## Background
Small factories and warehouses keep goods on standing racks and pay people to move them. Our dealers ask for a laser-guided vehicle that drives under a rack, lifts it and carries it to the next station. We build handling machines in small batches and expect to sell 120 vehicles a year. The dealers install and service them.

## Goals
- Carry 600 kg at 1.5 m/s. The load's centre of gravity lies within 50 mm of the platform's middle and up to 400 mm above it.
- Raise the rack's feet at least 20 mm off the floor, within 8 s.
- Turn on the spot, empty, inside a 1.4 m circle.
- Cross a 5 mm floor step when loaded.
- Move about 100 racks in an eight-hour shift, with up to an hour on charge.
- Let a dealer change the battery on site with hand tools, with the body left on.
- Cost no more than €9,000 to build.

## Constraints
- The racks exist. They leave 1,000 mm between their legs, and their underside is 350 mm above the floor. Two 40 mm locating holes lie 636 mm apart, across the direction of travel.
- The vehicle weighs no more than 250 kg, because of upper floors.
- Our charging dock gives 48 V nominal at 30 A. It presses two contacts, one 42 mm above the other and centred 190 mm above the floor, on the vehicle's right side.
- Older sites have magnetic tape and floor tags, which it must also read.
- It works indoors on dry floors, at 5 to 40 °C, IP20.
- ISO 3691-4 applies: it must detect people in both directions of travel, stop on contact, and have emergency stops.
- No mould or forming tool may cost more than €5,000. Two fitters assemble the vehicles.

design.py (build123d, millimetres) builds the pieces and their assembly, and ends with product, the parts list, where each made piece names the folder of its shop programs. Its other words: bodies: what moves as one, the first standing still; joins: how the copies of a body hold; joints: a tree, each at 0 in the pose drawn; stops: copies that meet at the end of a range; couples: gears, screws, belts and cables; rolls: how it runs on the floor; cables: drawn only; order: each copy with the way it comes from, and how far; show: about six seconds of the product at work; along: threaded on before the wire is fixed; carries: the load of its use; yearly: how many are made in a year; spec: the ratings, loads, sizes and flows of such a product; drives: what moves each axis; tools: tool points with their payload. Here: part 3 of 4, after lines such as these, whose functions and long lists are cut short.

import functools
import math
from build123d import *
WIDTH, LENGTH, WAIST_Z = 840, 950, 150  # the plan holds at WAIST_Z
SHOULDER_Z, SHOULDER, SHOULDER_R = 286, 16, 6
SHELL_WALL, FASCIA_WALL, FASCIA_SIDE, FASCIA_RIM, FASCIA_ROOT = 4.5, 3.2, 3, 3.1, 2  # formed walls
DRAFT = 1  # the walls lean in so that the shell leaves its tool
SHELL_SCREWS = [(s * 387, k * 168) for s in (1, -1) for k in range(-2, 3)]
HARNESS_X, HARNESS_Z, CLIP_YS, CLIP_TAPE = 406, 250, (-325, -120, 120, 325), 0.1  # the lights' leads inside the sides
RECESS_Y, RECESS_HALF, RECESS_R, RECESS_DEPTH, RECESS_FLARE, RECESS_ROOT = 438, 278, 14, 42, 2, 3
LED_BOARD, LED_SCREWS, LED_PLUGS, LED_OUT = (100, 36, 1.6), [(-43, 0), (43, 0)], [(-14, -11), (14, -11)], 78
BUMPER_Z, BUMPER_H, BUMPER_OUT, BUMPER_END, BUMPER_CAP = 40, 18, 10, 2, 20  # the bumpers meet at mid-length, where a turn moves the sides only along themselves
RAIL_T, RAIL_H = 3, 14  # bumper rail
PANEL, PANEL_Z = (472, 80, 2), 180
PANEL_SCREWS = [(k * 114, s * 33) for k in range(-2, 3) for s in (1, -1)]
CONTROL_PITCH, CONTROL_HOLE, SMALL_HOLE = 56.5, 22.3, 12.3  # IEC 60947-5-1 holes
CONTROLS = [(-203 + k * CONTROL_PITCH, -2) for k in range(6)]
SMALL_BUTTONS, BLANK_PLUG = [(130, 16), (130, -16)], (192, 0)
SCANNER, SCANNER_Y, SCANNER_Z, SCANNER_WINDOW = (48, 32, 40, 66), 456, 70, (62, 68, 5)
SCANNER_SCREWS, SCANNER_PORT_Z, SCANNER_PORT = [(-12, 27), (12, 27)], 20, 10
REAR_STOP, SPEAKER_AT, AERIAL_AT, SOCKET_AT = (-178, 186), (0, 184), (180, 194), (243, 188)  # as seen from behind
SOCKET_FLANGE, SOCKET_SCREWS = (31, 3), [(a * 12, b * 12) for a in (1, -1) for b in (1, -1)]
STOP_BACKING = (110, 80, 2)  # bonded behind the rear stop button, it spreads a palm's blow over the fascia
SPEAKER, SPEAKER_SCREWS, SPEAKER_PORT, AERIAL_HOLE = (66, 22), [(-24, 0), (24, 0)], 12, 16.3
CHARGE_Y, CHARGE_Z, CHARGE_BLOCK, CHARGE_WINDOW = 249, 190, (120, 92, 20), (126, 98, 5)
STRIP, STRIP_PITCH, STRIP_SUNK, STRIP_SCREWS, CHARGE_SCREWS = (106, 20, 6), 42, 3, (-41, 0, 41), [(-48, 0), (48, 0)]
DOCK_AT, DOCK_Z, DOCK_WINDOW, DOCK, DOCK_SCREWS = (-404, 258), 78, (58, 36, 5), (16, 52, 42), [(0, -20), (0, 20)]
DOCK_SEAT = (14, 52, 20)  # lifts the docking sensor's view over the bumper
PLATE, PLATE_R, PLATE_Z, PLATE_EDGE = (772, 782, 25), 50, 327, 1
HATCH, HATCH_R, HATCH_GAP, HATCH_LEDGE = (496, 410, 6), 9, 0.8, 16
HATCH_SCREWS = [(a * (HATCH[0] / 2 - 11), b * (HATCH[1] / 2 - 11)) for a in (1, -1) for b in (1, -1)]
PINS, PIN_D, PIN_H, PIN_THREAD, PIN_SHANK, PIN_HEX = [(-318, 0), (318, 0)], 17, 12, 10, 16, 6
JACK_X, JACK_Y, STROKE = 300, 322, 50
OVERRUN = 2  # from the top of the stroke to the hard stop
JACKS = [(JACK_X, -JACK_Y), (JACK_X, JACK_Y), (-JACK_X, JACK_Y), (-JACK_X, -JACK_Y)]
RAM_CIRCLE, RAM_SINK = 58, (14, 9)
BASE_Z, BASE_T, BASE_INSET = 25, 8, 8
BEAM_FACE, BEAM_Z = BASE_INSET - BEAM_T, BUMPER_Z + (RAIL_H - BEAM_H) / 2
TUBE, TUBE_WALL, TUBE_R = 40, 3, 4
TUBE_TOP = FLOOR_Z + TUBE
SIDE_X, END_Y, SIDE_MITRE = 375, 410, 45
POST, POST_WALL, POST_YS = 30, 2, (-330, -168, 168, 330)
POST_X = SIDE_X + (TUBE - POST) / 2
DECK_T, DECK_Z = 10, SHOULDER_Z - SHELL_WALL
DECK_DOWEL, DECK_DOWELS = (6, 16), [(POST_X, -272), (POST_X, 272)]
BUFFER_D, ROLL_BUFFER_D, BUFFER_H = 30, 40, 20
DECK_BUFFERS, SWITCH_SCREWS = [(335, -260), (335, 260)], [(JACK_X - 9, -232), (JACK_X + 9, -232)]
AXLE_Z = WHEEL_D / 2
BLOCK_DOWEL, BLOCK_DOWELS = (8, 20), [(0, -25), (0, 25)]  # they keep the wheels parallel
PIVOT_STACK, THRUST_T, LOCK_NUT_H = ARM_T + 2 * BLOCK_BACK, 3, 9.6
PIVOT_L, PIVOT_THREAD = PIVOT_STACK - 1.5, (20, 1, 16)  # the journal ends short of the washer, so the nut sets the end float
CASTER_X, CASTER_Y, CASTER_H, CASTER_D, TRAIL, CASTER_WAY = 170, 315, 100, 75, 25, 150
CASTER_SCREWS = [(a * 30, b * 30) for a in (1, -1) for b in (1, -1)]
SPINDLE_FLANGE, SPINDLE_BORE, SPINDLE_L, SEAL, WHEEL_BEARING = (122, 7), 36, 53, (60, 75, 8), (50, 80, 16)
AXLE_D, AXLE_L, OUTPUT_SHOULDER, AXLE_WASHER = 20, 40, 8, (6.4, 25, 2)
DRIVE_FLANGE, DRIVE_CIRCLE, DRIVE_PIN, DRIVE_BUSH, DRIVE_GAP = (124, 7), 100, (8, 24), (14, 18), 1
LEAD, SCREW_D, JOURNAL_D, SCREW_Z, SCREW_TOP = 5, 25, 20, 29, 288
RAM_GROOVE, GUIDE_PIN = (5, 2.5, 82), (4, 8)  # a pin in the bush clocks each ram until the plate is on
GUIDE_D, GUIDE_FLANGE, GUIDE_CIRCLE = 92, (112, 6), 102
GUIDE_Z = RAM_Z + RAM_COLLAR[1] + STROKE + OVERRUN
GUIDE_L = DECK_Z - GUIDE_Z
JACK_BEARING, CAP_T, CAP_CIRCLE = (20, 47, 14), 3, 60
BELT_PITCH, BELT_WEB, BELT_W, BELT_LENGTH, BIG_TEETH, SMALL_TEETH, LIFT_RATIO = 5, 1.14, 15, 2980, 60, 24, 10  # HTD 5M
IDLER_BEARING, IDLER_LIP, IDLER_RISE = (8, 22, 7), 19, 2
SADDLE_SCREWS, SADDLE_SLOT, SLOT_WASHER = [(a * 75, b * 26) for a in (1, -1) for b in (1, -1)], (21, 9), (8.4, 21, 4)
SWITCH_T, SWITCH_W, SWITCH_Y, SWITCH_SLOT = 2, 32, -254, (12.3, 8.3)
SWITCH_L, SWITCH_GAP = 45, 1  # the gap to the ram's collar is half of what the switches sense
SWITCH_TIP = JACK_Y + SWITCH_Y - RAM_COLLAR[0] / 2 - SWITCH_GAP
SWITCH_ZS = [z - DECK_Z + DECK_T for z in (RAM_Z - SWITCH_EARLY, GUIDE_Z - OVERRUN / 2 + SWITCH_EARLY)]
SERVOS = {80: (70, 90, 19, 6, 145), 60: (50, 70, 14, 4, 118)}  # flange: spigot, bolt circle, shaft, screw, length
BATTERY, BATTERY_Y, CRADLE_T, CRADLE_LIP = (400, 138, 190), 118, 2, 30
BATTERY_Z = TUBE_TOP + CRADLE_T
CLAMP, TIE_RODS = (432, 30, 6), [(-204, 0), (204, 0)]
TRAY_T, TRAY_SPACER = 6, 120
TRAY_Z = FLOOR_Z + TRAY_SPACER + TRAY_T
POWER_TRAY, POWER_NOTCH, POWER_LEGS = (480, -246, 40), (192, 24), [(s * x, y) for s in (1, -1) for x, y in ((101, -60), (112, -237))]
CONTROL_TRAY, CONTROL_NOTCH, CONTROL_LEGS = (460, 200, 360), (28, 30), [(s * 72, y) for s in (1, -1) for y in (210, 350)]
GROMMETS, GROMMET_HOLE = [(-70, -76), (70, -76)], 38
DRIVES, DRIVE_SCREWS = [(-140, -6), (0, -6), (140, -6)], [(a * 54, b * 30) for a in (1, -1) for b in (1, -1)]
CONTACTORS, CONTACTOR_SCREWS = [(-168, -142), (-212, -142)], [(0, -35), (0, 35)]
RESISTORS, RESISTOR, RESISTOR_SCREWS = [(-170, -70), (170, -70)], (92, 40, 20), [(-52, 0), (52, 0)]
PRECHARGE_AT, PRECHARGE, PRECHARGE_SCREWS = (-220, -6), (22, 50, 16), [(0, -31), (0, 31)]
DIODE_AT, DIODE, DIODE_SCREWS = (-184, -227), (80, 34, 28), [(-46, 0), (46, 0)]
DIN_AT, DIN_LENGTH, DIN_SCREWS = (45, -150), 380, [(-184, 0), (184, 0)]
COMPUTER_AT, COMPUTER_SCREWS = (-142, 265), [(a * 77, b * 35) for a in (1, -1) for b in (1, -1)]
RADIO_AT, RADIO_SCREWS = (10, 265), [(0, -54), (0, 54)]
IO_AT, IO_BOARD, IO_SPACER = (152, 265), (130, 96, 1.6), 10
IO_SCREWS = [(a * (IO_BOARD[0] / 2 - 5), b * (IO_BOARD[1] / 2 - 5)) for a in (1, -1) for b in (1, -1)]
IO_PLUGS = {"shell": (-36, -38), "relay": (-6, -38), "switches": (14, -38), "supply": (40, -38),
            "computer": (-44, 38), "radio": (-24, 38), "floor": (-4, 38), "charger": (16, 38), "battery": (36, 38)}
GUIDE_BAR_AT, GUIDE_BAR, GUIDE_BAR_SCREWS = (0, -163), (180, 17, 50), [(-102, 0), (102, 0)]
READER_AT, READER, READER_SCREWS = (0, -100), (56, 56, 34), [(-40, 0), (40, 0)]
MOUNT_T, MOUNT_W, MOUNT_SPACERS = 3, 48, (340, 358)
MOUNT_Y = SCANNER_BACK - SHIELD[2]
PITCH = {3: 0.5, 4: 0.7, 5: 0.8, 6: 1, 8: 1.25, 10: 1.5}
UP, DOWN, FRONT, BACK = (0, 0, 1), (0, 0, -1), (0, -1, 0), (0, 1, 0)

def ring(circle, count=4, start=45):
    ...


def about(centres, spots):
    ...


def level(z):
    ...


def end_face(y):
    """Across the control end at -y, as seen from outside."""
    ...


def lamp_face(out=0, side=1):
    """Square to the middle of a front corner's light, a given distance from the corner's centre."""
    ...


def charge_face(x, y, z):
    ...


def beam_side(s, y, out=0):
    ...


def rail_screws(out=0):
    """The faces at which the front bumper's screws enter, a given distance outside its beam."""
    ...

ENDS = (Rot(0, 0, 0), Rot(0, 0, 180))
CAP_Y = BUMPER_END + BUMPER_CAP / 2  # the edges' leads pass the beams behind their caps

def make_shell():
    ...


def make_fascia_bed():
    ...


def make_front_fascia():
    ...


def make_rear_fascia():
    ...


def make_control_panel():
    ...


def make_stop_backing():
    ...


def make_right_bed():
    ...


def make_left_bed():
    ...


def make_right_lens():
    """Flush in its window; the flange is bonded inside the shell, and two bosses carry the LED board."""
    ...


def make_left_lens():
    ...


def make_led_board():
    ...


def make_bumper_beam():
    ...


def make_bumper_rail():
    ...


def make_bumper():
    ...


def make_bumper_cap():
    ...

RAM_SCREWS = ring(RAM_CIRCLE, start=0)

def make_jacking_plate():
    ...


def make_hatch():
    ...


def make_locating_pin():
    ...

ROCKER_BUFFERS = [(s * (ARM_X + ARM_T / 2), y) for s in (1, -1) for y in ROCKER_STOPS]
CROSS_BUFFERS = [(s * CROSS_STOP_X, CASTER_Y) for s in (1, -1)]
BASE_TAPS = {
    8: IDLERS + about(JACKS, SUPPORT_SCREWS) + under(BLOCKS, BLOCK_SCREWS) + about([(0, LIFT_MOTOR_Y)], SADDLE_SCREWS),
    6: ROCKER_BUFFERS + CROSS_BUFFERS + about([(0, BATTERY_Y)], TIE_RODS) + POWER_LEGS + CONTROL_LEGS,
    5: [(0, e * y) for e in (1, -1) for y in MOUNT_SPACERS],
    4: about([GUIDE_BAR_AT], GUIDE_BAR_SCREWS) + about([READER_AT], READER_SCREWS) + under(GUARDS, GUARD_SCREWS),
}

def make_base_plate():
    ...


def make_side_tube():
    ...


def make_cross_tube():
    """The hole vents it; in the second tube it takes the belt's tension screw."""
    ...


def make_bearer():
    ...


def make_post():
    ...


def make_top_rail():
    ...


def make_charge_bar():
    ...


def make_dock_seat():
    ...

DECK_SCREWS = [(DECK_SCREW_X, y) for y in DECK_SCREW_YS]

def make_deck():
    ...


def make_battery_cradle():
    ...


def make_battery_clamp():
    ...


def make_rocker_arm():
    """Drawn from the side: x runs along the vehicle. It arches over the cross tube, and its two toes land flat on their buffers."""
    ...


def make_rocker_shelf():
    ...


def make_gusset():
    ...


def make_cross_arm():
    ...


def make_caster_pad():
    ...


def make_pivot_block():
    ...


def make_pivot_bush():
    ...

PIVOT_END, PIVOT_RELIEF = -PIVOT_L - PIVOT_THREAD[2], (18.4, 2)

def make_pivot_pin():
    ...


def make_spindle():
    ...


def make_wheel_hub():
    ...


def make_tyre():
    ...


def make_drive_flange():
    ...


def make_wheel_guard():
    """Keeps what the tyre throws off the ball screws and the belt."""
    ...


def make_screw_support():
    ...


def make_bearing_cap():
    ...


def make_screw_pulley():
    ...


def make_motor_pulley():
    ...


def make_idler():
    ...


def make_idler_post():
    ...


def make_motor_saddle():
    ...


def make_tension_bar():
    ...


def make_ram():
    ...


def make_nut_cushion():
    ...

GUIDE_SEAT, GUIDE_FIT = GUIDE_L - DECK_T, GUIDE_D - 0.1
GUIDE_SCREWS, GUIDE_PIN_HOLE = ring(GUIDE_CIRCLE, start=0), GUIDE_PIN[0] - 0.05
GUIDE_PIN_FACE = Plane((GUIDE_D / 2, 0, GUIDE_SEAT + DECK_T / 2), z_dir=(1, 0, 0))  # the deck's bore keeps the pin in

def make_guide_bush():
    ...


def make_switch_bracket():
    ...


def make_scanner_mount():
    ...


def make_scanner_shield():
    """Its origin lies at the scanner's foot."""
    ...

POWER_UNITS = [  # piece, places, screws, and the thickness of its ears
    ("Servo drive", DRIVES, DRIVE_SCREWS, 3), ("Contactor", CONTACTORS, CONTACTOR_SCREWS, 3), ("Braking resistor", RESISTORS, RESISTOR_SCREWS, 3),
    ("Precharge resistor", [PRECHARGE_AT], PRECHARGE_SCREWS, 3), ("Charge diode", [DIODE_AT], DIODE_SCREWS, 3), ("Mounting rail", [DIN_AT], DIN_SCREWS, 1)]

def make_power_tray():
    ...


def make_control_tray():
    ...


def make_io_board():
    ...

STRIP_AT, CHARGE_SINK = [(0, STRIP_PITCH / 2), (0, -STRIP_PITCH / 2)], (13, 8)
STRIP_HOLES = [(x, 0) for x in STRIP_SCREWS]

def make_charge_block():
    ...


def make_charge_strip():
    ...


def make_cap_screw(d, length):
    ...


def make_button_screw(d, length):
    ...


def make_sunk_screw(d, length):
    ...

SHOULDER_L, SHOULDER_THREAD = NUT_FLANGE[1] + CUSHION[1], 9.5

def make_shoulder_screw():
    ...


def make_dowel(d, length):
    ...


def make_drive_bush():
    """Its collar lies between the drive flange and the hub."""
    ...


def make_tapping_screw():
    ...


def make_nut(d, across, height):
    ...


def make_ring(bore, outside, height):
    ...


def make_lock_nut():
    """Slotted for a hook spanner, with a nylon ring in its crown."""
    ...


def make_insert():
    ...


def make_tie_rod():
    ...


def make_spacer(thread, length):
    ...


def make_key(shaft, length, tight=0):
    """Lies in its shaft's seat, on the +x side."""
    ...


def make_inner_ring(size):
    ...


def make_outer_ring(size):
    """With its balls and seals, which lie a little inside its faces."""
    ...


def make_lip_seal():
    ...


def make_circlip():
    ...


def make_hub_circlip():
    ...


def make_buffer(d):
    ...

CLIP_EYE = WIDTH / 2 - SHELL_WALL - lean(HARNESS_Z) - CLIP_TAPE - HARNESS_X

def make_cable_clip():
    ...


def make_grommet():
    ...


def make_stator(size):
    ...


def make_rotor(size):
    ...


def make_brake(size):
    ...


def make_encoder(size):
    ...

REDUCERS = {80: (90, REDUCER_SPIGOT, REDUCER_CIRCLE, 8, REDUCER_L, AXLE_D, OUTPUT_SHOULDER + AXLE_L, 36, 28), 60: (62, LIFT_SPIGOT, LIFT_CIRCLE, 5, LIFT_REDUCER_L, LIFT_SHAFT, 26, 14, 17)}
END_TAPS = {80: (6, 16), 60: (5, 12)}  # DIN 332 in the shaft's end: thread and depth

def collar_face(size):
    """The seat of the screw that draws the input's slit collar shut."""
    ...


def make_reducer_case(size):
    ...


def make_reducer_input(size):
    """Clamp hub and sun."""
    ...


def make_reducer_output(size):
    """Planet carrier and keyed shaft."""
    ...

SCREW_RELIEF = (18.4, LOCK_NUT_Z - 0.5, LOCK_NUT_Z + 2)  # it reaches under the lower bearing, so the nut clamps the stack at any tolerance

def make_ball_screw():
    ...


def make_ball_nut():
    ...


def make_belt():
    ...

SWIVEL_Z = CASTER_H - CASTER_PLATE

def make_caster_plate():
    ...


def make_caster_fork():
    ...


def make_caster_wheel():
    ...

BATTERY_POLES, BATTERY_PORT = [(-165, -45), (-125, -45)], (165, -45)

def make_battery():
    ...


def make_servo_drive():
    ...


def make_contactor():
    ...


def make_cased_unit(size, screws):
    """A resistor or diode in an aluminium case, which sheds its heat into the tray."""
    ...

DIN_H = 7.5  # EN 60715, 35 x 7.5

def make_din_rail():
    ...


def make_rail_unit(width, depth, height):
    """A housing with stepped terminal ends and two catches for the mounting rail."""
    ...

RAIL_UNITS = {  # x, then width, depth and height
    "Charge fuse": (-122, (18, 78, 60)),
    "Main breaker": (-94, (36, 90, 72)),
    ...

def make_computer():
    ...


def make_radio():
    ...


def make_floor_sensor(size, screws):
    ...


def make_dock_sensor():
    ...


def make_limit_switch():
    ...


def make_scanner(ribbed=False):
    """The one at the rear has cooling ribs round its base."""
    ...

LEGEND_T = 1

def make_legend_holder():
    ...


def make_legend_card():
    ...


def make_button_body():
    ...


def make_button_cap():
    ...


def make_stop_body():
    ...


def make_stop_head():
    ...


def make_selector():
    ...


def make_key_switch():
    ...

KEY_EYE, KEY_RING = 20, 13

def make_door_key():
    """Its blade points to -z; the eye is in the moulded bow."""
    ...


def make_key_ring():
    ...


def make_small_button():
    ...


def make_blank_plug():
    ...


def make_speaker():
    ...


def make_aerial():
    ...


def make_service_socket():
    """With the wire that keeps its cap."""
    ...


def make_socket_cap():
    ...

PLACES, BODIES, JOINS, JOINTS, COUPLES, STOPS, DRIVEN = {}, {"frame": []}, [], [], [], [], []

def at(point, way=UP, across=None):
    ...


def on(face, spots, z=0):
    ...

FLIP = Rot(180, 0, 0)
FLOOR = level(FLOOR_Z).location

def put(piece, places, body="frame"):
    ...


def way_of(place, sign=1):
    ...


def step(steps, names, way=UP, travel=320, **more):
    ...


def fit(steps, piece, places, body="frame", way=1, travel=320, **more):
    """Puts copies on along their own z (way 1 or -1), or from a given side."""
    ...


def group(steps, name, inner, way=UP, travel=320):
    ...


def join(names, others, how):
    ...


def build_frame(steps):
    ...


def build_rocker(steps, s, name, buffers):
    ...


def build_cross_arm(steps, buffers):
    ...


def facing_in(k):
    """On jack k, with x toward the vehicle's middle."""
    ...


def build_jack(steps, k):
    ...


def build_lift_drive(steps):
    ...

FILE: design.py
def build_decks(steps):
    for s, end in zip((1, -1), ENDS):
        inner, deck = [], end * Pos(0, 0, DECK_Z - DECK_T)
        fit(inner, "Deck", deck)
        for k in (1 - s, 2 - s):
            place, bush_steps = facing_in(k) * Pos(0, 0, GUIDE_Z), []
            bush = fit(bush_steps, "Guide bush", place)
            join(fit(bush_steps, "Dowel 4x8", place * GUIDE_PIN_FACE.offset(-GUIDE_PIN[1] - 0.2).location, travel=20), bush, "press")
            group(inner, f"guide {k + 1}", bush_steps, DOWN, 40)
            fit(inner, "Cap screw M4x12", [screw * FLIP for screw in on(place, GUIDE_SCREWS, GUIDE_SEAT - GUIDE_FLANGE[1])], travel=60)
        fit(inner, "Buffer", on(end, DECK_BUFFERS, DECK_Z), travel=30)
        if s > 0:
            bracket = []
            fit(bracket, "Switch bracket", deck * Pos(JACK_X, SWITCH_Y) * Rot(0, 0, 90))
            switches = [at((JACK_X, SWITCH_Y, DECK_Z - DECK_T + z), FRONT) for z in SWITCH_ZS]
            fit(bracket, "Limit switch", switches, way=-1, travel=60)
            for side in (Rot(0, 0, 0), FLIP):
                fit(bracket, "Switch nut", [place * side * Pos(0, 0, SWITCH_T / 2) for place in switches], travel=40)
            group(inner, "limit switches", bracket, DOWN, 110)
            fit(inner, "Button screw M4x8", [place * FLIP for place in on(deck, SWITCH_SCREWS, -SWITCH_T)], travel=120)
        group(steps, f"deck {s}", inner, UP, 130)
        fit(steps, "Sunk screw M6x20", on(end, DECK_SCREWS, DECK_Z), travel=60)


def build_electrics(steps):
    for piece, spot, screws in (("Guide bar", GUIDE_BAR_AT, GUIDE_BAR_SCREWS), ("Tag reader", READER_AT, READER_SCREWS)):
        fit(steps, piece, FLOOR * Pos(*spot))
        fit(steps, "Button screw M4x10", on(FLOOR * Pos(*spot), screws, 3))
    fit(steps, "Dock sensor", FLOOR * Pos(*DOCK_AT, DOCK_SEAT[2]))
    fit(steps, "Cap screw M4x50", on(FLOOR * Pos(*DOCK_AT), DOCK_SCREWS, DOCK_SEAT[2] + DOCK[2]))
    fit(steps, "Spacer M5x40", on(FLOOR, BASE_TAPS[5]), travel=20)
    seat, top = Pos(0, BATTERY_Y, BATTERY_Z), Pos(0, BATTERY_Y, BATTERY_Z + BATTERY[2])
    fit(steps, "Battery", seat)
    fit(steps, "Tie rod", on(Pos(0, BATTERY_Y, BASE_Z + 260), TIE_RODS))
    fit(steps, "Battery clamp", top)
    fit(steps, "Washer M6", on(top, TIE_RODS, CLAMP[2]))
    fit(steps, "Nut M6", on(top, TIE_RODS, CLAMP[2] + 1.6))
    fit(steps, "Spacer M6x120", on(FLOOR, POWER_LEGS + CONTROL_LEGS))
    face = level(TRAY_Z).location
    power = fit(steps, "Power tray", face)
    fit(steps, "Control tray", face)
    fit(steps, "Sunk screw M6x16", on(face, POWER_LEGS + CONTROL_LEGS))
    join(fit(steps, "Grommet", on(face, GROMMETS)), power, "snap")
    for piece, spots, screws, ear in POWER_UNITS + [("Computer", [COMPUTER_AT], COMPUTER_SCREWS, 2), ("Radio", [RADIO_AT], RADIO_SCREWS, 2)]:
        fit(steps, piece, on(face, spots))
        fit(steps, "Button screw M4x10" if ear > 2 else "Button screw M4x8", on(face, about(spots, screws), ear))
    for piece, (x, _) in RAIL_UNITS.items():
        join(fit(steps, piece, face * Pos(x, DIN_AT[1])), ["Mounting rail-1"], "snap")
    fit(steps, "Spacer M3x10", on(face * Pos(*IO_AT), IO_SCREWS))
    fit(steps, "IO board", face * Pos(*IO_AT, IO_SPACER))
    fit(steps, "Button screw M3x8", on(face * Pos(*IO_AT), IO_SCREWS, IO_SPACER + IO_BOARD[2]))


def build_bumpers(steps):
    for end, way in zip(ENDS, (FRONT, BACK)):
        rail = fit(steps, "Bumper rail", end, way=way, travel=500)
        for face in rail_screws(RAIL_T):
            fit(steps, "Sunk screw M4x12", end * face.location, travel=30)
        edge = fit(steps, "Bumper", end, way=way, travel=500)
        join(edge, rail, "glue")
        for s in (1, -1):
            join(fit(steps, "Bumper cap", end * beam_side(s, CAP_Y, 0.2).location, travel=30), edge, "glue")


def control(steps, parts, place, wall, nut="Panel nut M22", under=None):
    """A panel control: collar or legend holder, the unit from outside, its nut from inside."""
    if under:
        step(steps, [n for part in under for n in put(part, place)], way_of(place), 60)
    names = step(steps, [n for part in parts for n in put(part, place)], way_of(place), 70)
    fit(steps, nut, place * Pos(0, 0, -wall) * FLIP, travel=50)
    return names


def bond(steps, piece, bed, place, shell, way):
    """A bead of adhesive inside the shell, and the piece that is set into it."""
    bead = put(bed, place)
    steps.append({"put": bead, "in_place": "poured"})
    join(fit(steps, piece, place, way=way, travel=120) + shell, bead, "glue")

def build_shell(steps):
    inner = []
    shell = fit(inner, "Shell", Pos(0, 0, 0))
    wall, back_wall = end_face(RECESS_Y).location, ENDS[1] * end_face(RECESS_Y).location
    for end, piece, way in zip(ENDS, ("Front fascia", "Rear fascia"), (BACK, FRONT)):
        bond(inner, piece, "Fascia bed", end, shell, way)
        for side, hand in ((1, "Right"), (-1, "Left")):
            face = end * lamp_face(LED_OUT, side).location
            bond(inner, hand + " lens", hand + " bed", end, shell, way_of(face, -1))
            fit(inner, "LED board", face, way=-1, travel=80)
            fit(inner, "Tapping screw", [place * FLIP for place in on(face, LED_SCREWS)], travel=60)
    for s in (1, -1):
        inward = (-s * math.cos(math.radians(DRAFT)), 0, -math.sin(math.radians(DRAFT)))
        join(fit(inner, "Cable clip", [at((s * (HARNESS_X + CLIP_EYE), y, HARNESS_Z), inward, BACK) * Rot(0, 0, 90) for y in CLIP_YS], travel=30), shell, "glue")
    join(fit(inner, "Insert", on(wall * Pos(0, PANEL_Z), PANEL_SCREWS), travel=30), ["Front fascia-1"], "press")  # knurled, and melted in
    panel_steps, face = [], wall * Pos(0, PANEL_Z, PANEL[2])
    fit(panel_steps, "Control panel", wall * Pos(0, PANEL_Z))
    row, legend = on(face, CONTROLS), ["Legend holder", "Legend card"]
    control(panel_steps, ["Stop body", "Stop head"], row[0], PANEL[2], under=["Stop collar"])
    for place, colour in zip(row[1:], ("Amber", "Red", "Green")):
        control(panel_steps, ["Button body", colour + " cap"], place, PANEL[2], under=legend)
    control(panel_steps, ["Selector"], row[4], PANEL[2], under=legend)
    control(panel_steps, ["Key switch"], row[5], PANEL[2], under=legend)
    for place in on(face, SMALL_BUTTONS):
        control(panel_steps, ["Small button"], place, PANEL[2], "Panel nut M12")
    control(panel_steps, ["Blank plug"], on(face, [BLANK_PLUG])[0], PANEL[2], "Panel nut M12")
    hoop = row[5] * Pos(0, 0, KEY_EYE + KEY_RING / 2)
    spare = hoop * Pos(0, -KEY_RING / 2 - KEY_EYE) * Rot(-90, 0, 0)
    step(panel_steps, put("Key", [row[5], spare]) + put("Key ring", hoop * Rot(0, 90, 0)), FRONT, 60)
    group(inner, "control panel", panel_steps, FRONT, 100)
    fit(inner, "Button screw M3x6", on(face, PANEL_SCREWS), travel=60)
    join(fit(inner, "Stop backing", back_wall * Pos(*REAR_STOP, -FASCIA_WALL) * FLIP, travel=30), ["Rear fascia-1"], "glue")
    control(inner, ["Stop body", "Stop head"], back_wall * Pos(*REAR_STOP), FASCIA_WALL + STOP_BACKING[2], under=["Stop collar"])
    socket = back_wall * Pos(*SOCKET_AT)
    step(inner, [n for part in ("Service socket", "Socket cap") for n in put(part, socket)], BACK, 70)
    fit(inner, "Button screw M3x12", on(socket, SOCKET_SCREWS, SOCKET_FLANGE[1]), travel=60)
    fit(inner, "Nut M3", [place * FLIP for place in on(socket, SOCKET_SCREWS, -FASCIA_WALL)], travel=40)
    control(inner, ["Aerial"], back_wall * Pos(*AERIAL_AT), FASCIA_WALL, "Panel nut M16")
    fit(inner, "Speaker", back_wall * Pos(*SPEAKER_AT), travel=60)
    fit(inner, "Button screw M4x10", [place * FLIP for place in on(back_wall * Pos(*SPEAKER_AT), SPEAKER_SCREWS, -FASCIA_WALL)], travel=60)
    group(steps, "shell", inner)
    fit(steps, "Washer M5", on(level(SHOULDER_Z), SHELL_SCREWS), travel=60)
    fit(steps, "Button screw M5x12", on(level(SHOULDER_Z + 1), SHELL_SCREWS), travel=60)


def build_outside(steps):
    for k, end in enumerate(ENDS):
        inner, mount = [], end * Pos(0, -MOUNT_Y, TUBE_TOP) * Rot(0, 0, 90)
        fit(inner, "Scanner mount", mount)
        fit(inner, "Scanner shield", end * end_face(MOUNT_Y).location * Pos(0, SCANNER_Z), travel=40)
        fit(inner, ("Scanner", "Rear scanner")[k], end * Pos(0, -SCANNER_Y, SCANNER_Z), way=(FRONT, BACK)[k], travel=40)
        fit(inner, "Button screw M3x10", on(mount * Plane.YZ.offset(MOUNT_T).location, about([(0, SCANNER_Z - TUBE_TOP)], SCANNER_SCREWS)), travel=120)
        group(steps, f"scanner {k + 1}", inner, (FRONT, BACK)[k], 170)
        fit(steps, "Button screw M5x12", on(end, [(0, -y) for y in MOUNT_SPACERS], TUBE_TOP + MOUNT_T))
    inner, face, top = [], CHARGE_FACE.location, CHARGE_BLOCK[2] - STRIP_SUNK
    fit(inner, "Charge block", face)
    fit(inner, "Charge strip", on(face, STRIP_AT, top), travel=30)
    fit(inner, "Strip screw", on(face, about(STRIP_AT, STRIP_HOLES), top + STRIP[2]), travel=50)
    for piece, depth in (("Washer M5", 0), ("Nut M5", -1)):
        fit(inner, piece, [place * FLIP for place in on(face, about(STRIP_AT, STRIP_HOLES), depth)], travel=30)
    group(steps, "charging plate", inner, (-1, 0, 0), 60)
    fit(steps, "Washer M6", on(face, CHARGE_SCREWS, CHARGE_BLOCK[2] - CHARGE_SINK[1]), travel=50)
    fit(steps, "Cap screw M6x20", on(face, CHARGE_SCREWS, CHARGE_BLOCK[2] - CHARGE_SINK[1] + 1.6), travel=50)
    face = level(PLATE_Z).location
    fit(steps, "Jacking plate", face, "lift", travel=60)
    fit(steps, "Cap screw M8x30", on(face, about(JACKS, RAM_SCREWS), -RAM_SINK[1]), "lift", travel=60)
    fit(steps, "Locating pin", on(face, PINS), "lift", travel=40)
    fit(steps, "Hatch", face * Pos(0, 0, -HATCH[2]), "lift", travel=40)
    fit(steps, "Sunk screw M5x12", on(face, HATCH_SCREWS), "lift", travel=40)


CHARGE_FACE, ORDER, ROLLING = charge_face(POST_X + POST / 2, CHARGE_Y, CHARGE_Z), [], []
build_frame(ORDER)
JOINTS.append({"name": "lift", "type": "slide", "on": "frame", "moves": "lift", "at": [*JACKS[0], GUIDE_Z + GUIDE_L / 2], "axis": list(UP), "range": [0, STROKE + OVERRUN]})
for jack in range(4):
    build_jack(ORDER, jack)
BUFFERS = fit(ORDER, "Buffer", on(FLOOR, ROCKER_BUFFERS))
build_rocker(ORDER, 1, "left", BUFFERS[:2])  # left and right as the vehicle drives, toward -y
build_rocker(ORDER, -1, "right", BUFFERS[2:])
build_cross_arm(ORDER, fit(ORDER, "Roll buffer", on(FLOOR, CROSS_BUFFERS)))
build_lift_drive(ORDER)
build_electrics(ORDER)
build_decks(ORDER)
build_bumpers(ORDER)
build_shell(ORDER)
build_outside(ORDER)
STOPS += [{"joint": "lift", "at": 0, "between": ["Jacking plate-1", f"Buffer-{len(BUFFERS) + 1}"]}, {"joint": "lift", "at": STROKE + OVERRUN, "between": ["Ram-1", "Guide bush-1"]}]


def copies(piece, shape):
    return [place * shape for place in PLACES[piece]]


if __name__ == "__main__":
    assembly = Compound(children=[
        *copies("Base plate", make_base_plate()),  # Base plate
        *copies("Cross tube", make_cross_tube()),  # Cross tube
        *copies("Bearer", make_bearer()),  # Bearer
        *copies("Side tube", make_side_tube()),  # Side tube
        *copies("Post", make_post()),  # Post
        *copies("Top rail", make_top_rail()),  # Top rail
        *copies("Charge bar", make_charge_bar()),  # Charge bar
        *copies("Dock seat", make_dock_seat()),  # Dock seat
        *copies("Battery cradle", make_battery_cradle()),  # Battery cradle
        *copies("Bumper beam", make_bumper_beam()),  # Bumper beam
        *copies("Dowel 8x20", make_dowel(*BLOCK_DOWEL)),  # Dowel 8x20
        *copies("Dowel 6x16", make_dowel(*DECK_DOWEL)),  # Dowel 6x16
        *copies("Ball screw", make_ball_screw()),  # Ball screw
        *copies("Ball nut", make_ball_nut()),  # Ball nut
        *copies("Nut cushion", make_nut_cushion()),  # Nut cushion
        *copies("Ram", make_ram()),  # Ram
        *copies("Shoulder screw", make_shoulder_screw()),  # Shoulder screw
        *copies("Cap screw M6x20", make_cap_screw(6, 20)),  # Cap screw M6x20
        *copies("Key 6x25", make_key(20, 25)),  # Key 6x25
        *copies("Screw pulley", make_screw_pulley()),  # Screw pulley
        *copies("Screw support", make_screw_support()),  # Screw support
        *copies("Screw bearing inner ring", make_inner_ring(JACK_BEARING)),  # Screw bearing inner ring
        *copies("Screw bearing outer ring", make_outer_ring(JACK_BEARING)),  # Screw bearing outer ring
        *copies("Bearing cap", make_bearing_cap()),  # Bearing cap
        *copies("Button screw M4x10", make_button_screw(4, 10)),  # Button screw M4x10
        *copies("Lock nut", make_lock_nut()),  # Lock nut
        *copies("Cap screw M8x20", make_cap_screw(8, 20)),  # Cap screw M8x20
        *copies("Buffer", make_buffer(BUFFER_D)),  # Buffer
        *copies("Roll buffer", make_buffer(ROLL_BUFFER_D)),  # Roll buffer
        *copies("Rocker arm", make_rocker_arm()),  # Rocker arm
        *copies("Rocker shelf", make_rocker_shelf()),  # Rocker shelf
        *copies("Gusset", make_gusset()),  # Gusset
        *copies("Caster wheel", make_caster_wheel()),  # Caster wheel
        *copies("Caster plate", make_caster_plate()),  # Caster plate
        *copies("Caster fork", make_caster_fork()),  # Caster fork
        *copies("Pivot pin", make_pivot_pin()),  # Pivot pin
        *copies("Sunk screw M6x20", make_sunk_screw(6, 20)),  # Sunk screw M6x20
        *copies("Pivot block", make_pivot_block()),  # Pivot block
        *copies("Pivot bush", make_pivot_bush()),  # Pivot bush
        *copies("Washer M20", make_ring(21, 37, THRUST_T)),  # Washer M20
        *copies("Wheel reducer", make_reducer_case(80)),  # Wheel reducer
        *copies("Wheel reducer input", make_reducer_input(80)),  # Wheel reducer input
        *copies("Wheel reducer output", make_reducer_output(80)),  # Wheel reducer output
        *copies("Wheel stator", make_stator(80)),  # Wheel stator
        *copies("Wheel brake", make_brake(80)),  # Wheel brake
        *copies("Wheel encoder", make_encoder(80)),  # Wheel encoder
        *copies("Wheel rotor", make_rotor(80)),  # Wheel rotor
        *copies("Cap screw M4x12", make_cap_screw(4, 12)),  # Cap screw M4x12
        *copies("Key 6x36", make_key(20, 36)),  # Key 6x36
        *copies("Spindle", make_spindle()),  # Spindle
        *copies("Sunk screw M8x30", make_sunk_screw(8, 30)),  # Sunk screw M8x30
        *copies("Wheel hub", make_wheel_hub()),  # Wheel hub
        *copies("Tyre", make_tyre()),  # Tyre
        *copies("Lip seal", make_lip_seal()),  # Lip seal
        *copies("Wheel bearing inner ring", make_inner_ring(WHEEL_BEARING)),  # Wheel bearing inner ring
        *copies("Wheel bearing outer ring", make_outer_ring(WHEEL_BEARING)),  # Wheel bearing outer ring
        *copies("Circlip", make_circlip()),  # Circlip
        *copies("Hub circlip", make_hub_circlip()),  # Hub circlip
        *copies("Dowel 8x24", make_dowel(*DRIVE_PIN)),  # Dowel 8x24
        *copies("Drive flange", make_drive_flange()),  # Drive flange
        *copies("Drive bush", make_drive_bush()),  # Drive bush
        *copies("Axle washer", make_ring(*AXLE_WASHER)),  # Axle washer
        *copies("Cap screw M6x16", make_cap_screw(6, 16)),  # Cap screw M6x16
        *copies("Wheel guard", make_wheel_guard()),  # Wheel guard
        *copies("Cap screw M8x70", make_cap_screw(8, 70)),  # Cap screw M8x70
        *copies("Cross arm", make_cross_arm()),  # Cross arm
        *copies("Caster pad", make_caster_pad()),  # Caster pad
        *copies("Idler post", make_idler_post()),  # Idler post
        *copies("Idler", make_idler()),  # Idler
        *copies("Idler bearing inner ring", make_inner_ring(IDLER_BEARING)),  # Idler bearing inner ring
        *copies("Idler bearing outer ring", make_outer_ring(IDLER_BEARING)),  # Idler bearing outer ring
        *copies("Motor saddle", make_motor_saddle()),  # Motor saddle
        *copies("Tension bar", make_tension_bar()),  # Tension bar
        *copies("Lift reducer", make_reducer_case(60)),  # Lift reducer
        *copies("Lift reducer input", make_reducer_input(60)),  # Lift reducer input
        *copies("Lift reducer output", make_reducer_output(60)),  # Lift reducer output
        *copies("Lift stator", make_stator(60)),  # Lift stator
        *copies("Lift brake", make_brake(60)),  # Lift brake
        *copies("Lift encoder", make_encoder(60)),  # Lift encoder
        *copies("Lift rotor", make_rotor(60)),  # Lift rotor
        *copies("Cap screw M4x20", make_cap_screw(4, 20)),  # Cap screw M4x20
        *copies("Key 5x14", make_key(14, 14)),  # Key 5x14
        *copies("Button screw M5x12", make_button_screw(5, 12)),  # Button screw M5x12
        *copies("Motor pulley", make_motor_pulley()),  # Motor pulley
        *copies("End washer", make_ring(5.3, 20, 1.5)),  # End washer
        *copies("Belt", make_belt()),  # Belt
        *copies("Cap screw M6x70", make_cap_screw(6, 70)),  # Cap screw M6x70
        *copies("Slot washer", make_ring(*SLOT_WASHER)),  # Slot washer
        *copies("Cap screw M8x16", make_cap_screw(8, 16)),  # Cap screw M8x16
        *copies("Guide bar", make_floor_sensor(GUIDE_BAR, GUIDE_BAR_SCREWS)),  # Guide bar
        *copies("Tag reader", make_floor_sensor(READER, READER_SCREWS)),  # Tag reader
        *copies("Dock sensor", make_dock_sensor()),  # Dock sensor
        *copies("Cap screw M4x50", make_cap_screw(4, 50)),  # Cap screw M4x50
        *copies("Spacer M5x40", make_spacer(5, 40)),  # Spacer M5x40
        *copies("Battery", make_battery()),  # Battery
        *copies("Tie rod", make_tie_rod()),  # Tie rod
        *copies("Battery clamp", make_battery_clamp()),  # Battery clamp
        *copies("Washer M6", make_ring(6.4, 12, 1.6)),  # Washer M6
        *copies("Nut M6", make_nut(6, 10, 7)),  # Nut M6
        *copies("Spacer M6x120", make_spacer(6, 120)),  # Spacer M6x120
        *copies("Power tray", make_power_tray()),  # Power tray
        *copies("Control tray", make_control_tray()),  # Control tray
        *copies("Sunk screw M6x16", make_sunk_screw(6, 16)),  # Sunk screw M6x16
        *copies("Grommet", make_grommet()),  # Grommet
        *copies("Servo drive", make_servo_drive()),  # Servo drive
        *copies("Contactor", make_contactor()),  # Contactor
        *copies("Braking resistor", make_cased_unit(RESISTOR, RESISTOR_SCREWS)),  # Braking resistor
        *copies("Precharge resistor", make_cased_unit(PRECHARGE, PRECHARGE_SCREWS)),  # Precharge resistor
        *copies("Charge diode", make_cased_unit(DIODE, DIODE_SCREWS)),  # Charge diode
        *copies("Mounting rail", make_din_rail()),  # Mounting rail
        *copies("Button screw M4x8", make_button_screw(4, 8)),  # Button screw M4x8
        *copies("Computer", make_computer()),  # Computer
        *copies("Radio", make_radio()),  # Radio
        *copies("Charge fuse", make_rail_unit(*RAIL_UNITS["Charge fuse"][1])),  # Charge fuse
        *copies("Main breaker", make_rail_unit(*RAIL_UNITS["Main breaker"][1])),  # Main breaker
        *copies("Power distributor", make_rail_unit(*RAIL_UNITS["Power distributor"][1])),  # Power distributor
        *copies("Control fuse", make_rail_unit(*RAIL_UNITS["Control fuse"][1])),  # Control fuse
        *copies("Logic fuse", make_rail_unit(*RAIL_UNITS["Logic fuse"][1])),  # Logic fuse
        *copies("Converter", make_rail_unit(*RAIL_UNITS["Converter"][1])),  # Converter
        *copies("Brake relay", make_rail_unit(*RAIL_UNITS["Brake relay"][1])),  # Brake relay
        *copies("Safety relay", make_rail_unit(*RAIL_UNITS["Safety relay"][1])),  # Safety relay
        *copies("Edge relay", make_rail_unit(*RAIL_UNITS["Edge relay"][1])),  # Edge relay
        *copies("Harness socket", make_rail_unit(*RAIL_UNITS["Harness socket"][1])),  # Harness socket
        *copies("Spacer M3x10", make_spacer(3, 10)),  # Spacer M3x10
        *copies("IO board", make_io_board()),  # IO board
        *copies("Button screw M3x8", make_button_screw(3, 8)),  # Button screw M3x8
        *copies("Deck", make_deck()),  # Deck
        *copies("Guide bush", make_guide_bush()),  # Guide bush
        *copies("Dowel 4x8", make_dowel(*GUIDE_PIN)),  # Dowel 4x8
        *copies("Switch bracket", make_switch_bracket()),  # Switch bracket
        *copies("Limit switch", make_limit_switch()),  # Limit switch
        *copies("Switch nut", make_nut(8, 13, 4)),  # Switch nut
        *copies("Shell", make_shell()),  # Shell
        *copies("Fascia bed", make_fascia_bed()),  # Fascia bed
        *copies("Right bed", make_right_bed()),  # Right bed
        *copies("Left bed", make_left_bed()),  # Left bed
        *copies("Front fascia", make_front_fascia()),  # Front fascia
        *copies("Right lens", make_right_lens()),  # Right lens
        *copies("LED board", make_led_board()),  # LED board
        *copies("Tapping screw", make_tapping_screw()),  # Tapping screw
        *copies("Left lens", make_left_lens()),  # Left lens
        *copies("Bumper rail", make_bumper_rail()),  # Bumper rail
        *copies("Sunk screw M4x12", make_sunk_screw(4, 12)),  # Sunk screw M4x12
        *copies("Bumper", make_bumper()),  # Bumper
        *copies("Bumper cap", make_bumper_cap()),  # Bumper cap
        *copies("Rear fascia", make_rear_fascia()),  # Rear fascia
        *copies("Cable clip", make_cable_clip()),  # Cable clip
        *copies("Insert", make_insert()),  # Insert
        *copies("Control panel", make_control_panel()),  # Control panel
        *copies("Stop collar", make_ring(CONTROL_HOLE, 60, LEGEND_T)),  # Stop collar
        *copies("Stop body", make_stop_body()),  # Stop body
        *copies("Stop head", make_stop_head()),  # Stop head
        *copies("Panel nut M22", make_nut(22, 26, 4)),  # Panel nut M22
        *copies("Legend holder", make_legend_holder()),  # Legend holder
        *copies("Legend card", make_legend_card()),  # Legend card
        *copies("Button body", make_button_body()),  # Button body
        *copies("Amber cap", make_button_cap()),  # Amber cap
        *copies("Red cap", make_button_cap()),  # Red cap
        *copies("Green cap", make_button_cap()),  # Green cap
        *copies("Selector", make_selector()),  # Selector
        *copies("Key switch", make_key_switch()),  # Key switch
        *copies("Small button", make_small_button()),  # Small button
        *copies("Panel nut M12", make_nut(12, 15, 3)),  # Panel nut M12
        *copies("Blank plug", make_blank_plug()),  # Blank plug
        *copies("Key", make_door_key()),  # Key
        *copies("Key ring", make_key_ring()),  # Key ring
        *copies("Button screw M3x6", make_button_screw(3, 6)),  # Button screw M3x6
        *copies("Stop backing", make_stop_backing()),  # Stop backing
        *copies("Service socket", make_service_socket()),  # Service socket
        *copies("Socket cap", make_socket_cap()),  # Socket cap
        *copies("Button screw M3x12", make_button_screw(3, 12)),  # Button screw M3x12
        *copies("Nut M3", make_nut(3, 5.5, 4)),  # Nut M3
        *copies("Aerial", make_aerial()),  # Aerial
        *copies("Panel nut M16", make_nut(16, 21, 4)),  # Panel nut M16
        *copies("Speaker", make_speaker()),  # Speaker
        *copies("Washer M5", make_ring(5.3, 10, 1)),  # Washer M5
        *copies("Scanner mount", make_scanner_mount()),  # Scanner mount
        *copies("Scanner shield", make_scanner_shield()),  # Scanner shield
        *copies("Scanner", make_scanner()),  # Scanner
        *copies("Rear scanner", make_scanner(ribbed=True)),  # Rear scanner
        *copies("Button screw M3x10", make_button_screw(3, 10)),  # Button screw M3x10
        *copies("Charge block", make_charge_block()),  # Charge block
        *copies("Charge strip", make_charge_strip()),  # Charge strip
        *copies("Strip screw", make_sunk_screw(5, 35)),  # Strip screw
        *copies("Nut M5", make_nut(5, 8, 6.2)),  # Nut M5
        *copies("Jacking plate", make_jacking_plate()),  # Jacking plate
        *copies("Cap screw M8x30", make_cap_screw(8, 30)),  # Cap screw M8x30
        *copies("Locating pin", make_locating_pin()),  # Locating pin
        *copies("Hatch", make_hatch()),  # Hatch
        *copies("Sunk screw M5x12", make_sunk_screw(5, 12)),  # Sunk screw M5x12
    ])


# ================================================================ the product
STEEL, LOADED_STEEL, ALUMINIUM = "mild steel S235", "structural steel S355", "aluminium 6061-T6"
ORANGE, FRAME_PAINT = "#e8601f paint", "#2a2c2f paint"


def made(material, finish, *names, **more):
    return {n: {"folder": n.lower().replace(" ", "_"), "material": material, "finish": finish, **more} for n in names}


def bought(name, finish, grams, material="steel", threads=()):
    return {"bought": name, "finish": finish, "material": material, "grams": grams, **({"threads": list(threads)} if threads else {})}


def thread(male, d, z0, z1, spots=((0, 0),), pitch=None):
    return [{"male": male, "d": d, "pitch": pitch or PITCH[d], "from": [x, y, z0], "to": [x, y, z1]} for x, y in spots]


def servo_set(kind, size, servo, reducer, grams):
    _, _, circle, tap, length, _, end = REDUCERS[size][:7]
    taps = thread(False, tap, 0, -10, ring(circle)) + thread(False, SERVOS[size][3], -length, 14 - length, ring(SERVOS[size][1]))
    seat = collar_face(size)
    collar = [{"male": False, "d": 4, "pitch": PITCH[4], "from": list(seat.offset(-5.5).origin), "to": list(seat.offset(-13).origin)}]
    return {
        f"{kind} stator": bought(servo, "black paint", grams[0]), f"{kind} rotor": bought(servo, "steel", grams[1]),
        f"{kind} brake": bought(servo, "dark grey paint", grams[2]), f"{kind} encoder": bought(servo, "black plastic", grams[3], "PBT"),
        f"{kind} reducer": bought(reducer, "aluminium", grams[4], threads=taps), f"{kind} reducer input": bought(reducer, "steel", grams[5], threads=collar),
        f"{kind} reducer output": bought(reducer, "steel", grams[6], threads=thread(False, END_TAPS[size][0], end, end - END_TAPS[size][1])),
    }


def rings(kind, name, grams):
    return {f"{kind} inner ring": bought(name, "steel", grams * 0.35), f"{kind} outer ring": bought(name, "steel", grams * 0.65)}


BARREL = thread(True, 22, 0, -14, pitch=1)
SCREW_KINDS = {"Cap screw": "ISO4762", "Button screw": "ISO7380", "Sunk screw": "ISO10642"}
BALL_SCREW, CASTER = "ball screw 2505 C7 with a k5 keyed end and a flanged nut with wipers", "twin-wheel swivel castor 75 mm, 100 high, 300 kg, polyurethane, plate tapped M8"
STOP_BUTTON, PUSH_BUTTON, LEGEND = "emergency stop button 22 mm, 2 NC, 24 V", "lit push button 22 mm, 24 V", "legend holder 22 mm with card"
KEYS, SOCKET, EDGE = "key switch 22 mm with two keys on a ring", "flanged hand-charging socket 22 mm, 2 poles, 60 V 20 A, with a cap on a wire", "pressure-sensitive safety edge 18 x 10 with end caps, 8k2"
LASER = "laser scanner 24 V 4 W, 270 deg, Ethernet, two protective-field outputs and four inputs that select the field"
SCANNER_TAPS = [{"male": False, "d": 3, "pitch": 0.5, "from": [x, SCANNER[0] / 2, z], "to": [x, SCANNER[0] / 2 - 7, z]} for x, z in SCANNER_SCREWS]

PIECES = {
    **made("ABS", ORANGE, "Shell", "Front fascia", "Rear fascia"),
    **made("steel DC01", ORANGE, "Control panel"),
    **made("resin", "#e6f7f2 plastic", "Right lens", "Left lens"),
    **made("FR4", "white plastic", "LED board"),
    **made("FR4", "green plastic", "IO board"),
    **made(ALUMINIUM, "#1d2227 paint", "Jacking plate", "Hatch"),
    **made("stainless steel 303", "stainless steel", "Locating pin", threads=thread(True, PIN_THREAD, -3, -PIN_SHANK)),
    **made(LOADED_STEEL, FRAME_PAINT, "Base plate", "Deck"),
    **made(STEEL, FRAME_PAINT, "Side tube", "Cross tube", "Bearer", "Post", "Top rail", "Charge bar", "Dock seat", "Battery cradle", "Bumper beam"),
    **made(LOADED_STEEL, "#59616a paint", "Rocker arm", "Cross arm"),
    **made(STEEL, "#59616a paint", "Rocker shelf", "Gusset", "Caster pad"),
    **made(STEEL, "zinc steel", "Motor saddle", "Tension bar", "Switch bracket", "Bearing cap", "Battery clamp", "Stop backing"),
    **made("steel DC01", "zinc steel", "Wheel guard"),
    **made(STEEL, "black paint", "Scanner mount"),
    **made("steel DC01", "black paint", "Scanner shield"),
    **made("steel C45", "blackened steel", "Pivot pin", "Spindle", "Drive flange"),
    **made("free-cutting steel 11SMnPb30", "zinc steel", "Idler post"),
    **made(ALUMINIUM, "aluminium", "Pivot block", "Wheel hub", "Screw support", "Power tray", "Control tray"),
    **made(ALUMINIUM, "blue anodised aluminium", "Ram"),
    **made("aluminium 5052-H32", "aluminium", "Bumper rail"),
    **made("phosphor bronze", "bronze", "Pivot bush"),
    **made("acetal (POM)", "black plastic", "Guide bush"),
    **made("rubber", "#3a3a3a rubber", "Tyre"),
    **made("rubber NBR", "black rubber", "Nut cushion"),  # 80 Shore A
    **made("phenolic laminate", "#25c98a plastic", "Charge block"),
    **made("copper", "copper", "Charge strip"),
    **{n: {"bought": f"{standard} {n.split()[-1]}"} for n in PLACES for kind, standard in SCREW_KINDS.items() if n.startswith(kind)},
    **{f"Nut M{d}": {"bought": f"ISO10511 M{d}"} for d in (3, 5, 6)},
    **{f"Washer M{d}": {"bought": f"ISO7089 M{d}"} for d in (5, 6, 20)},
    **{n: {"bought": f"ISO2338 {n.split()[-1]}"} for n in PLACES if n.startswith("Dowel")},
    **{f"Button screw {size}": {"bought": f"ISO7380 {size}", "finish": "stainless steel"} for size in ("M3x6", "M3x12", "M5x12")},
    "Strip screw": {"bought": "ISO10642 M5x35", "finish": "brass"},
    "Insert": {"bought": "INSERT M3x3"},
    "Slot washer": bought("thick washer DIN 7349, 8.4 x 21 x 4", "zinc steel", 9),
    "Switch nut": {"bought": "ISO4035 M8x1"},
    "Tapping screw": {"bought": "TAPPING 2.9x9.5"},
    "Tie rod": {"bought": "ROD M6x260"},
    "End washer": bought("large washer 5.3 x 20 x 1.5", "zinc steel", 3),
    "Axle washer": bought("large washer 6.4 x 25 x 2", "zinc steel", 7),
    "Shoulder screw": bought("shoulder screw ISO 7379 6 x 16, M5", "blackened steel", 7, threads=thread(True, 5, -SHOULDER_L, -SHOULDER_L - SHOULDER_THREAD)),
    "Drive bush": bought("flanged coupling bush 8 x 14 x 8, polyurethane 92 Shore A", "#d9a520 rubber", 1, "polyurethane"),
    "Lock nut": bought("self-locking bearing nut GUK M20 x 1", "zinc steel", 26, threads=thread(False, 20, 0, LOCK_NUT_H, pitch=1)),
    "Key 6x25": bought("parallel key DIN 6885 A 6 x 6 x 25", "steel", 7),
    "Key 6x36": bought("parallel key DIN 6885 A 6 x 6 x 36", "steel", 10),
    "Key 5x14": bought("parallel key DIN 6885 A 5 x 5 x 14", "steel", 3),
    "Circlip": bought("circlip DIN 471 50 x 2", "blackened steel", 10, "spring steel"),
    "Hub circlip": bought("circlip DIN 472 80 x 2.5", "blackened steel", 22, "spring steel"),
    "Lip seal": bought("shaft seal 60 x 75 x 8 NBR", "black rubber", 18, "rubber"),
    "Buffer": bought("polyurethane rubber buffer 30 x 20, 90 Shore A, 4 kN, with M6 stud", "black rubber", 24, "rubber", thread(True, 6, 0, -8)),
    "Roll buffer": bought("polyurethane rubber buffer 40 x 20, 90 Shore A, 8 kN, with M6 stud", "black rubber", 42, "rubber", thread(True, 6, 0, -8)),
    **{n: bought("two-part polyurethane resin adhesive from a cartridge, painted over", ORANGE, g, "resin") for n, g in (("Fascia bed", 35), ("Right bed", 4), ("Left bed", 4))},
    "Cable clip": bought("self-adhesive cable clip 19 x 19", "white plastic", 1, "PA6"),
    "Grommet": bought("cable grommet for a 38 mm hole", "black rubber", 6, "rubber"),
    **{f"Spacer M{d}x{n}": bought(f"hexagon spacer M{d} x {n}, male and female", "zinc steel", g, threads=thread(True, d, 0, -min(8, 2 * d)) + thread(False, d, n, n - 2.5 * d))
       for d, n, g in ((3, IO_SPACER, 2), (5, TUBE, 16), (6, TRAY_SPACER, 78))},
    **{f"Panel nut M{d}": bought(f"panel nut M{d} x 1", "chrome", d / 6, "brass", thread(False, d, 0, h, pitch=1)) for d, h in ((12, 3), (16, 4), (22, 4))},
    **rings("Wheel bearing", "ball bearing 6010-2RS C3, 50 x 80 x 16", 260),
    **rings("Screw bearing", "angular-contact ball bearing 7204 B-2RS, 20 x 47 x 14", 110),
    **{f"Idler bearing {r} ring": {"bought": "BEARING 608"} for r in ("inner", "outer")},
    **servo_set("Wheel", 80, "servo motor 48 V 750 W 2.39 N m with 24 V brake of 3.2 N m and encoder", "planetary reducer 80 mm 15:1, square flange tapped M8", (1700, 650, 750, 150, 1800, 180, 1000)),
    **servo_set("Lift", 60, "servo motor 48 V 400 W 1.27 N m with 24 V brake of 1.3 N m and absolute encoder", "planetary reducer 60 mm 10:1", (850, 300, 400, 100, 600, 85, 330)),
    "Ball screw": bought(BALL_SCREW, "steel", 850, threads=thread(True, JOURNAL_D, SCREW_Z, SCREW_RELIEF[1], pitch=1)),
    "Ball nut": bought(BALL_SCREW, "steel", 380),
    "Screw pulley": bought("flanged toothed pulley HTD 60-5M-15, bore 20 H7 with keyway", "aluminium", 385, "aluminium"),
    "Motor pulley": bought("flanged toothed pulley HTD 24-5M-15, bore 14 H7 with keyway", "aluminium", 50, "aluminium"),
    "Idler": bought("flanged toothed idler pulley HTD 24-5M-15, bore 22 M7", "aluminium", 39, "aluminium"),
    "Belt": bought(f"double-sided toothed belt HTD D5M-{BELT_LENGTH}-15", "black rubber", 210, "rubber"),
    "Caster plate": bought(CASTER, "zinc steel", 450, threads=thread(False, 8, CASTER_H, SWIVEL_Z, CASTER_SCREWS)),
    "Caster fork": bought(CASTER, "zinc steel", 680),
    "Caster wheel": bought(CASTER, "#b5402a plastic", 270, "polyurethane"),
    "Battery": bought("LiFePO4 battery pack 48 V 30 Ah with BMS, protection, thermistors and a remote switch input, 120 A peak", "#2f5d9e paint", 15500),
    "Servo drive": bought("low-voltage servo drive 48 V 20 A, 40 A peak, 24 V logic supply, CANopen, STO, encoder output, braking chopper", "black paint", 380, "aluminium"),
    "Contactor": bought("DC contactor 48 V 100 A, 24 V coil with suppressor and mirror contact", "black plastic", 260, "PBT"),
    "Braking resistor": bought("aluminium-clad braking resistor 3.3 ohm, 1 kJ a pulse", "aluminium", 160, "aluminium"),
    "Precharge resistor": bought("aluminium-clad precharge resistor 22 ohm, 100 J a pulse", "aluminium", 35, "aluminium"),
    "Charge diode": bought("blocking diode module 100 V, two inputs of 40 A, with plugs", "black paint", 170, "aluminium"),
    "Mounting rail": bought(f"mounting rail EN 60715 35 x 7.5, {DIN_LENGTH} long", "zinc steel", 127),
    "Main breaker": bought("DC circuit breaker and isolator, 2 poles, 63 A", "white plastic", 250, "PA6"),
    "Charge fuse": bought("fuse holder with a 10 x 38 fuse, 32 A, 250 V DC", "white plastic", 60, "PA6"),
    "Power distributor": bought("fused distribution block 48 V 125 A, 2 poles", "grey plastic", 230, "PA6"),
    "Control fuse": bought("fuse terminal with a 5 x 20 fuse, T 6.3 A, 125 V DC", "grey plastic", 18, "PA6"),
    "Logic fuse": bought("fuse terminal with a 5 x 20 fuse, T 4 A, 125 V DC", "grey plastic", 18, "PA6"),
    "Converter": bought("DC-DC converter 48 V to 24 V, 200 W, with remote input", "aluminium", 640, "aluminium"),
    "Safety relay": bought("configurable safety controller 24 V, 16 inputs, 8 timed outputs, speed, direction and speed-difference monitor for 3 encoders", "yellow plastic", 420, "PA6"),
    "Edge relay": bought("two-channel safety relay 24 V for two 8k2 edges", "yellow plastic", 150, "PA6"),
    "Brake relay": bought("force-guided relay 24 V 6 A, 3 NO and 1 NC, with suppressors", "yellow plastic", 110, "PA6"),
    "Harness socket": bought("rail-mounted keyed socket, 32 poles, with the shell's plug", "green plastic", 140, "PA6"),
    "Computer": bought("fanless navigation computer 24 V 20 W with inertial sensor, Ethernet and CAN", "dark grey paint", 950, "aluminium"),
    "Radio": bought("Wi-Fi client 24 V 5 W", "grey paint", 320, "aluminium"),
    "Guide bar": bought("magnetic guide sensor 24 V, 16 points, CAN", "black plastic", 220, "aluminium"),
    "Tag reader": bought("RFID floor tag reader 24 V, CAN", "black plastic", 130, "ABS"),
    "Dock sensor": bought("infrared docking sensor 24 V", "white plastic", 45, "ABS"),
    "Limit switch": bought("inductive proximity switch M8 x 1, 24 V, senses 2 mm on all metals", "chrome", 15, "brass", thread(True, 8, SWITCH_TIP - SWITCH_L, SWITCH_TIP, pitch=1)),
    "Scanner": bought(LASER, "black plastic", 140, "PC", SCANNER_TAPS),

    "Rear scanner": bought(LASER + ", ribbed case", "black plastic", 150, "PC", SCANNER_TAPS),
    "Bumper": bought(EDGE, "black rubber", 172, "rubber"),
    "Bumper cap": bought(EDGE, "black rubber", 3, "rubber"),
    "Stop body": bought(STOP_BUTTON, "aluminium", 45, "zinc", BARREL),
    "Stop head": bought(STOP_BUTTON, "#b3141f plastic", 8, "PC"),
    "Stop collar": bought("yellow collar 60 mm for a stop button", "#f2cf2a plastic", 3, "PC"),
    "Button body": bought(PUSH_BUTTON, "aluminium", 40, "zinc", BARREL),
    **{f"{n} cap": bought(PUSH_BUTTON, colour + " plastic", 2, "PC") for n, colour in (("Amber", "#f59a12"), ("Red", "#a3131f"), ("Green", "#0b8f7a"))},
    "Legend holder": bought(LEGEND, "black plastic", 2, "ABS"),
    "Legend card": bought(LEGEND, "#f0ea7a plastic", 0.2, "PVC"),
    "Selector": bought("selector switch 22 mm, 3 positions, 24 V 3 A", "aluminium", 40, "zinc", BARREL),
    "Key switch": bought(KEYS, "aluminium", 50, "zinc", BARREL),
    "Key": bought(KEYS, "black plastic", 5, "brass"),
    "Key ring": bought(KEYS, "aluminium", 0.5),
    "Small button": bought("metal push button 12 mm, 24 V", "aluminium", 10, threads=thread(True, 12, 0, -14, pitch=1)),
    "Blank plug": bought("blanking plug M12", "black plastic", 1, "PA6", thread(True, 12, 0, -9, pitch=1)),
    "Speaker": bought("voice alarm speaker 24 V 3 W", "grey plastic", 110, "ABS", thread(False, 4, 0, 9, SPEAKER_SCREWS)),
    "Aerial": bought("Wi-Fi puck aerial, M16 stud", "black plastic", 45, "ABS", thread(True, 16, 0, -14, pitch=1)),
    "Service socket": bought(SOCKET, "aluminium", 35, "zinc"),
    "Socket cap": bought(SOCKET, "black plastic", 6, "PA6"),
}
PIECES["Pivot pin"]["threads"] = thread(True, PIVOT_THREAD[0], -PIVOT_L - PIVOT_RELIEF[1], PIVOT_END, pitch=PIVOT_THREAD[1])
PIECES["Base plate"]["threads"] = [t for d, spots in BASE_TAPS.items() for t in thread(False, d, BASE_T, 0, spots)]
PIECES["Jacking plate"]["threads"] = thread(False, PIN_THREAD, 0, -PLATE[2], PINS)


def lead(d, colour, *corners, ends_on="frame"):
    """A cable along straight runs, with round bends of a little over three diameters."""
    corners = [Vector(c) for c in corners]
    runs = [b - a for a, b in zip(corners, corners[1:])]
    marks = [(corners[0], runs[0])]
    for k, (corner, a, b) in enumerate(zip(corners[1:], runs, runs[1:])):
        room = min(a.length * (0.49 if k else 0.9), b.length * (0.49 if k < len(runs) - 2 else 0.9))
        back = min(max(3.6 * d * math.tan(math.radians(a.get_angle(b)) / 2), 8), room)
        marks += [(corner - a.normalized() * back, a), (corner + b.normalized() * back, b)]
    marks = [m for m, before in zip(marks, [None] + marks) if before is None or min((m[0] - before[0]).length, (m[0] - corners[-1]).length) > 2]
    marks.append((corners[-1], runs[-1]))
    through = [["frame", [round(v, 1) for v in point], [round(v, 3) for v in way.normalized()]] for point, way in marks]
    through[-1][0] = ends_on
    return {"d": d, "finish": colour + " rubber", "through": through}


def arch(d, colour, start, end, z, *via):
    """Up from one terminal, along at height z, and down to the other."""
    return lead(d, colour, start, (*start[:2], z), *[(*p, z) for p in via], (*end[:2], z), end)


def terminal(unit, dx, row, dy=0):
    """On a rail unit: its front (-1) or back (1) row of terminals, or its top (0)."""
    x, (_, depth, height) = RAIL_UNITS[unit]
    return (x + dx, DIN_AT[1] + row * (depth / 2 - 11) + dy, TRAY_Z + DIN_H + height - 14 * abs(row))


def port(unit, dx, row, z):
    """A terminal in a rail unit's front (-1) or back (1) face."""
    x, (_, depth, _) = RAIL_UNITS[unit]
    return (x + dx, DIN_AT[1] + row * depth / 2, z)


def on_case(spot, size, dx=0, dy=0):
    return (spot[0] + dx, spot[1] + dy, TRAY_Z + size[2])


def stud(k, row, dx=0):
    return (CONTACTORS[k][0] + dx, CONTACTORS[k][1] + 18 * row, TRAY_Z + 62)


def drive_plug(k, dx, row):
    return (DRIVES[k][0] + dx, DRIVES[k][1] + 28 * row, TRAY_Z + 42)


def io_plug(name, dx=0):
    return (IO_AT[0] + IO_PLUGS[name][0] + dx, IO_AT[1] + IO_PLUGS[name][1], TRAY_Z + IO_SPACER + IO_BOARD[2])


def lamp_plug(end, side, k, out=0):
    return tuple((ENDS[end] * lamp_face(LED_OUT - out, side).location * Pos(*LED_PLUGS[k])).position)


def side_run(s):
    """From one corner light to the next, through the clips."""
    return [(s * x, s * y, HARNESS_Z) for x, y in ((360, -366), (HARNESS_X, -352), (HARNESS_X, 352), (360, 366))]


def wheel_leads(s, k, body):
    """Phases, encoder and brake: down through the tray's grommet, and in a slack loop to the motor."""
    power, encoder, brake = drive_plug(k, -s * 20, -1), drive_plug(k, -s * 34, -1), port("Brake relay", 4 * s, 1, 208 + 4 * s)
    (x, y), face = GROMMETS[k // 2], -51
    across = [(brake[0], y - 10, brake[2])] * (s < 0)
    return [
        lead(7, "orange", power, (*power[:2], 232), (x + s * 7, y, 232), (x + s * 7, y, 132), (x + s * 7, -128, 132), (x + s * 7, -128, AXLE_Z - 4), (x + s * 7, face, AXLE_Z), ends_on=body),
        lead(5, "green", encoder, (*encoder[:2], 222), (x - s * 7, y + 3, 222), (x - s * 7, y + 3, 144), (s * 24, -104, 138), (s * 20, -104, AXLE_Z), (s * 20, face, AXLE_Z), ends_on=body),
        lead(4, "blue", brake, *across, (x, y - 10, brake[2]), (x, y - 10, 132), (s * 48, -122, 126), (s * 45, -122, AXLE_Z), (s * 45, face, AXLE_Z), ends_on=body),
    ]


def control_lead(k, dx, lane):
    """From the safety controller to drive k."""
    start, plug = port("Safety relay", 20 * k - 20, 1, 241), drive_plug(k, dx, -1)
    return lead(5, "yellow", start, (start[0], lane, start[2]), *[(plug[0] + 36, lane, start[2])] * (k < 2), (*plug[:2], start[2]), plug)


def edge_lead(e):
    """Stays on the frame: through the beam, along the side tube, and in between the posts."""
    x, end = SIDE_X + TUBE / 2 + 6.5 - 2.5 * e, port("Edge relay", 0, 1, 232 + 4 * e)
    return lead(3, "yellow", (WIDTH / 2 - BEAM_FACE, e * CAP_Y, BUMPER_Z), (x, e * CAP_Y, BUMPER_Z), (x, 3 * e - 94, BUMPER_Z), (x, 3 * e - 94, end[2]), (end[0], 3 * e - 94, end[2]), end)


def panel_lead(k, spot, depth):
    x, z, plug = spot[0], PANEL_Z + spot[1], terminal("Harness socket", 7 * k - 25, -1)
    lane, height = -318 - 6 * k, 226 + 3 * k
    return lead(3, "black", (x, depth - RECESS_Y - PANEL[2], z), (x, lane, z), (x, lane, height), (plug[0], lane, height), (*plug[:2], height), plug)


POLE_Y, POLE_Z = BATTERY_Y + BATTERY_POLES[0][1] - 12, BATTERY_Z + BATTERY[2] + 8
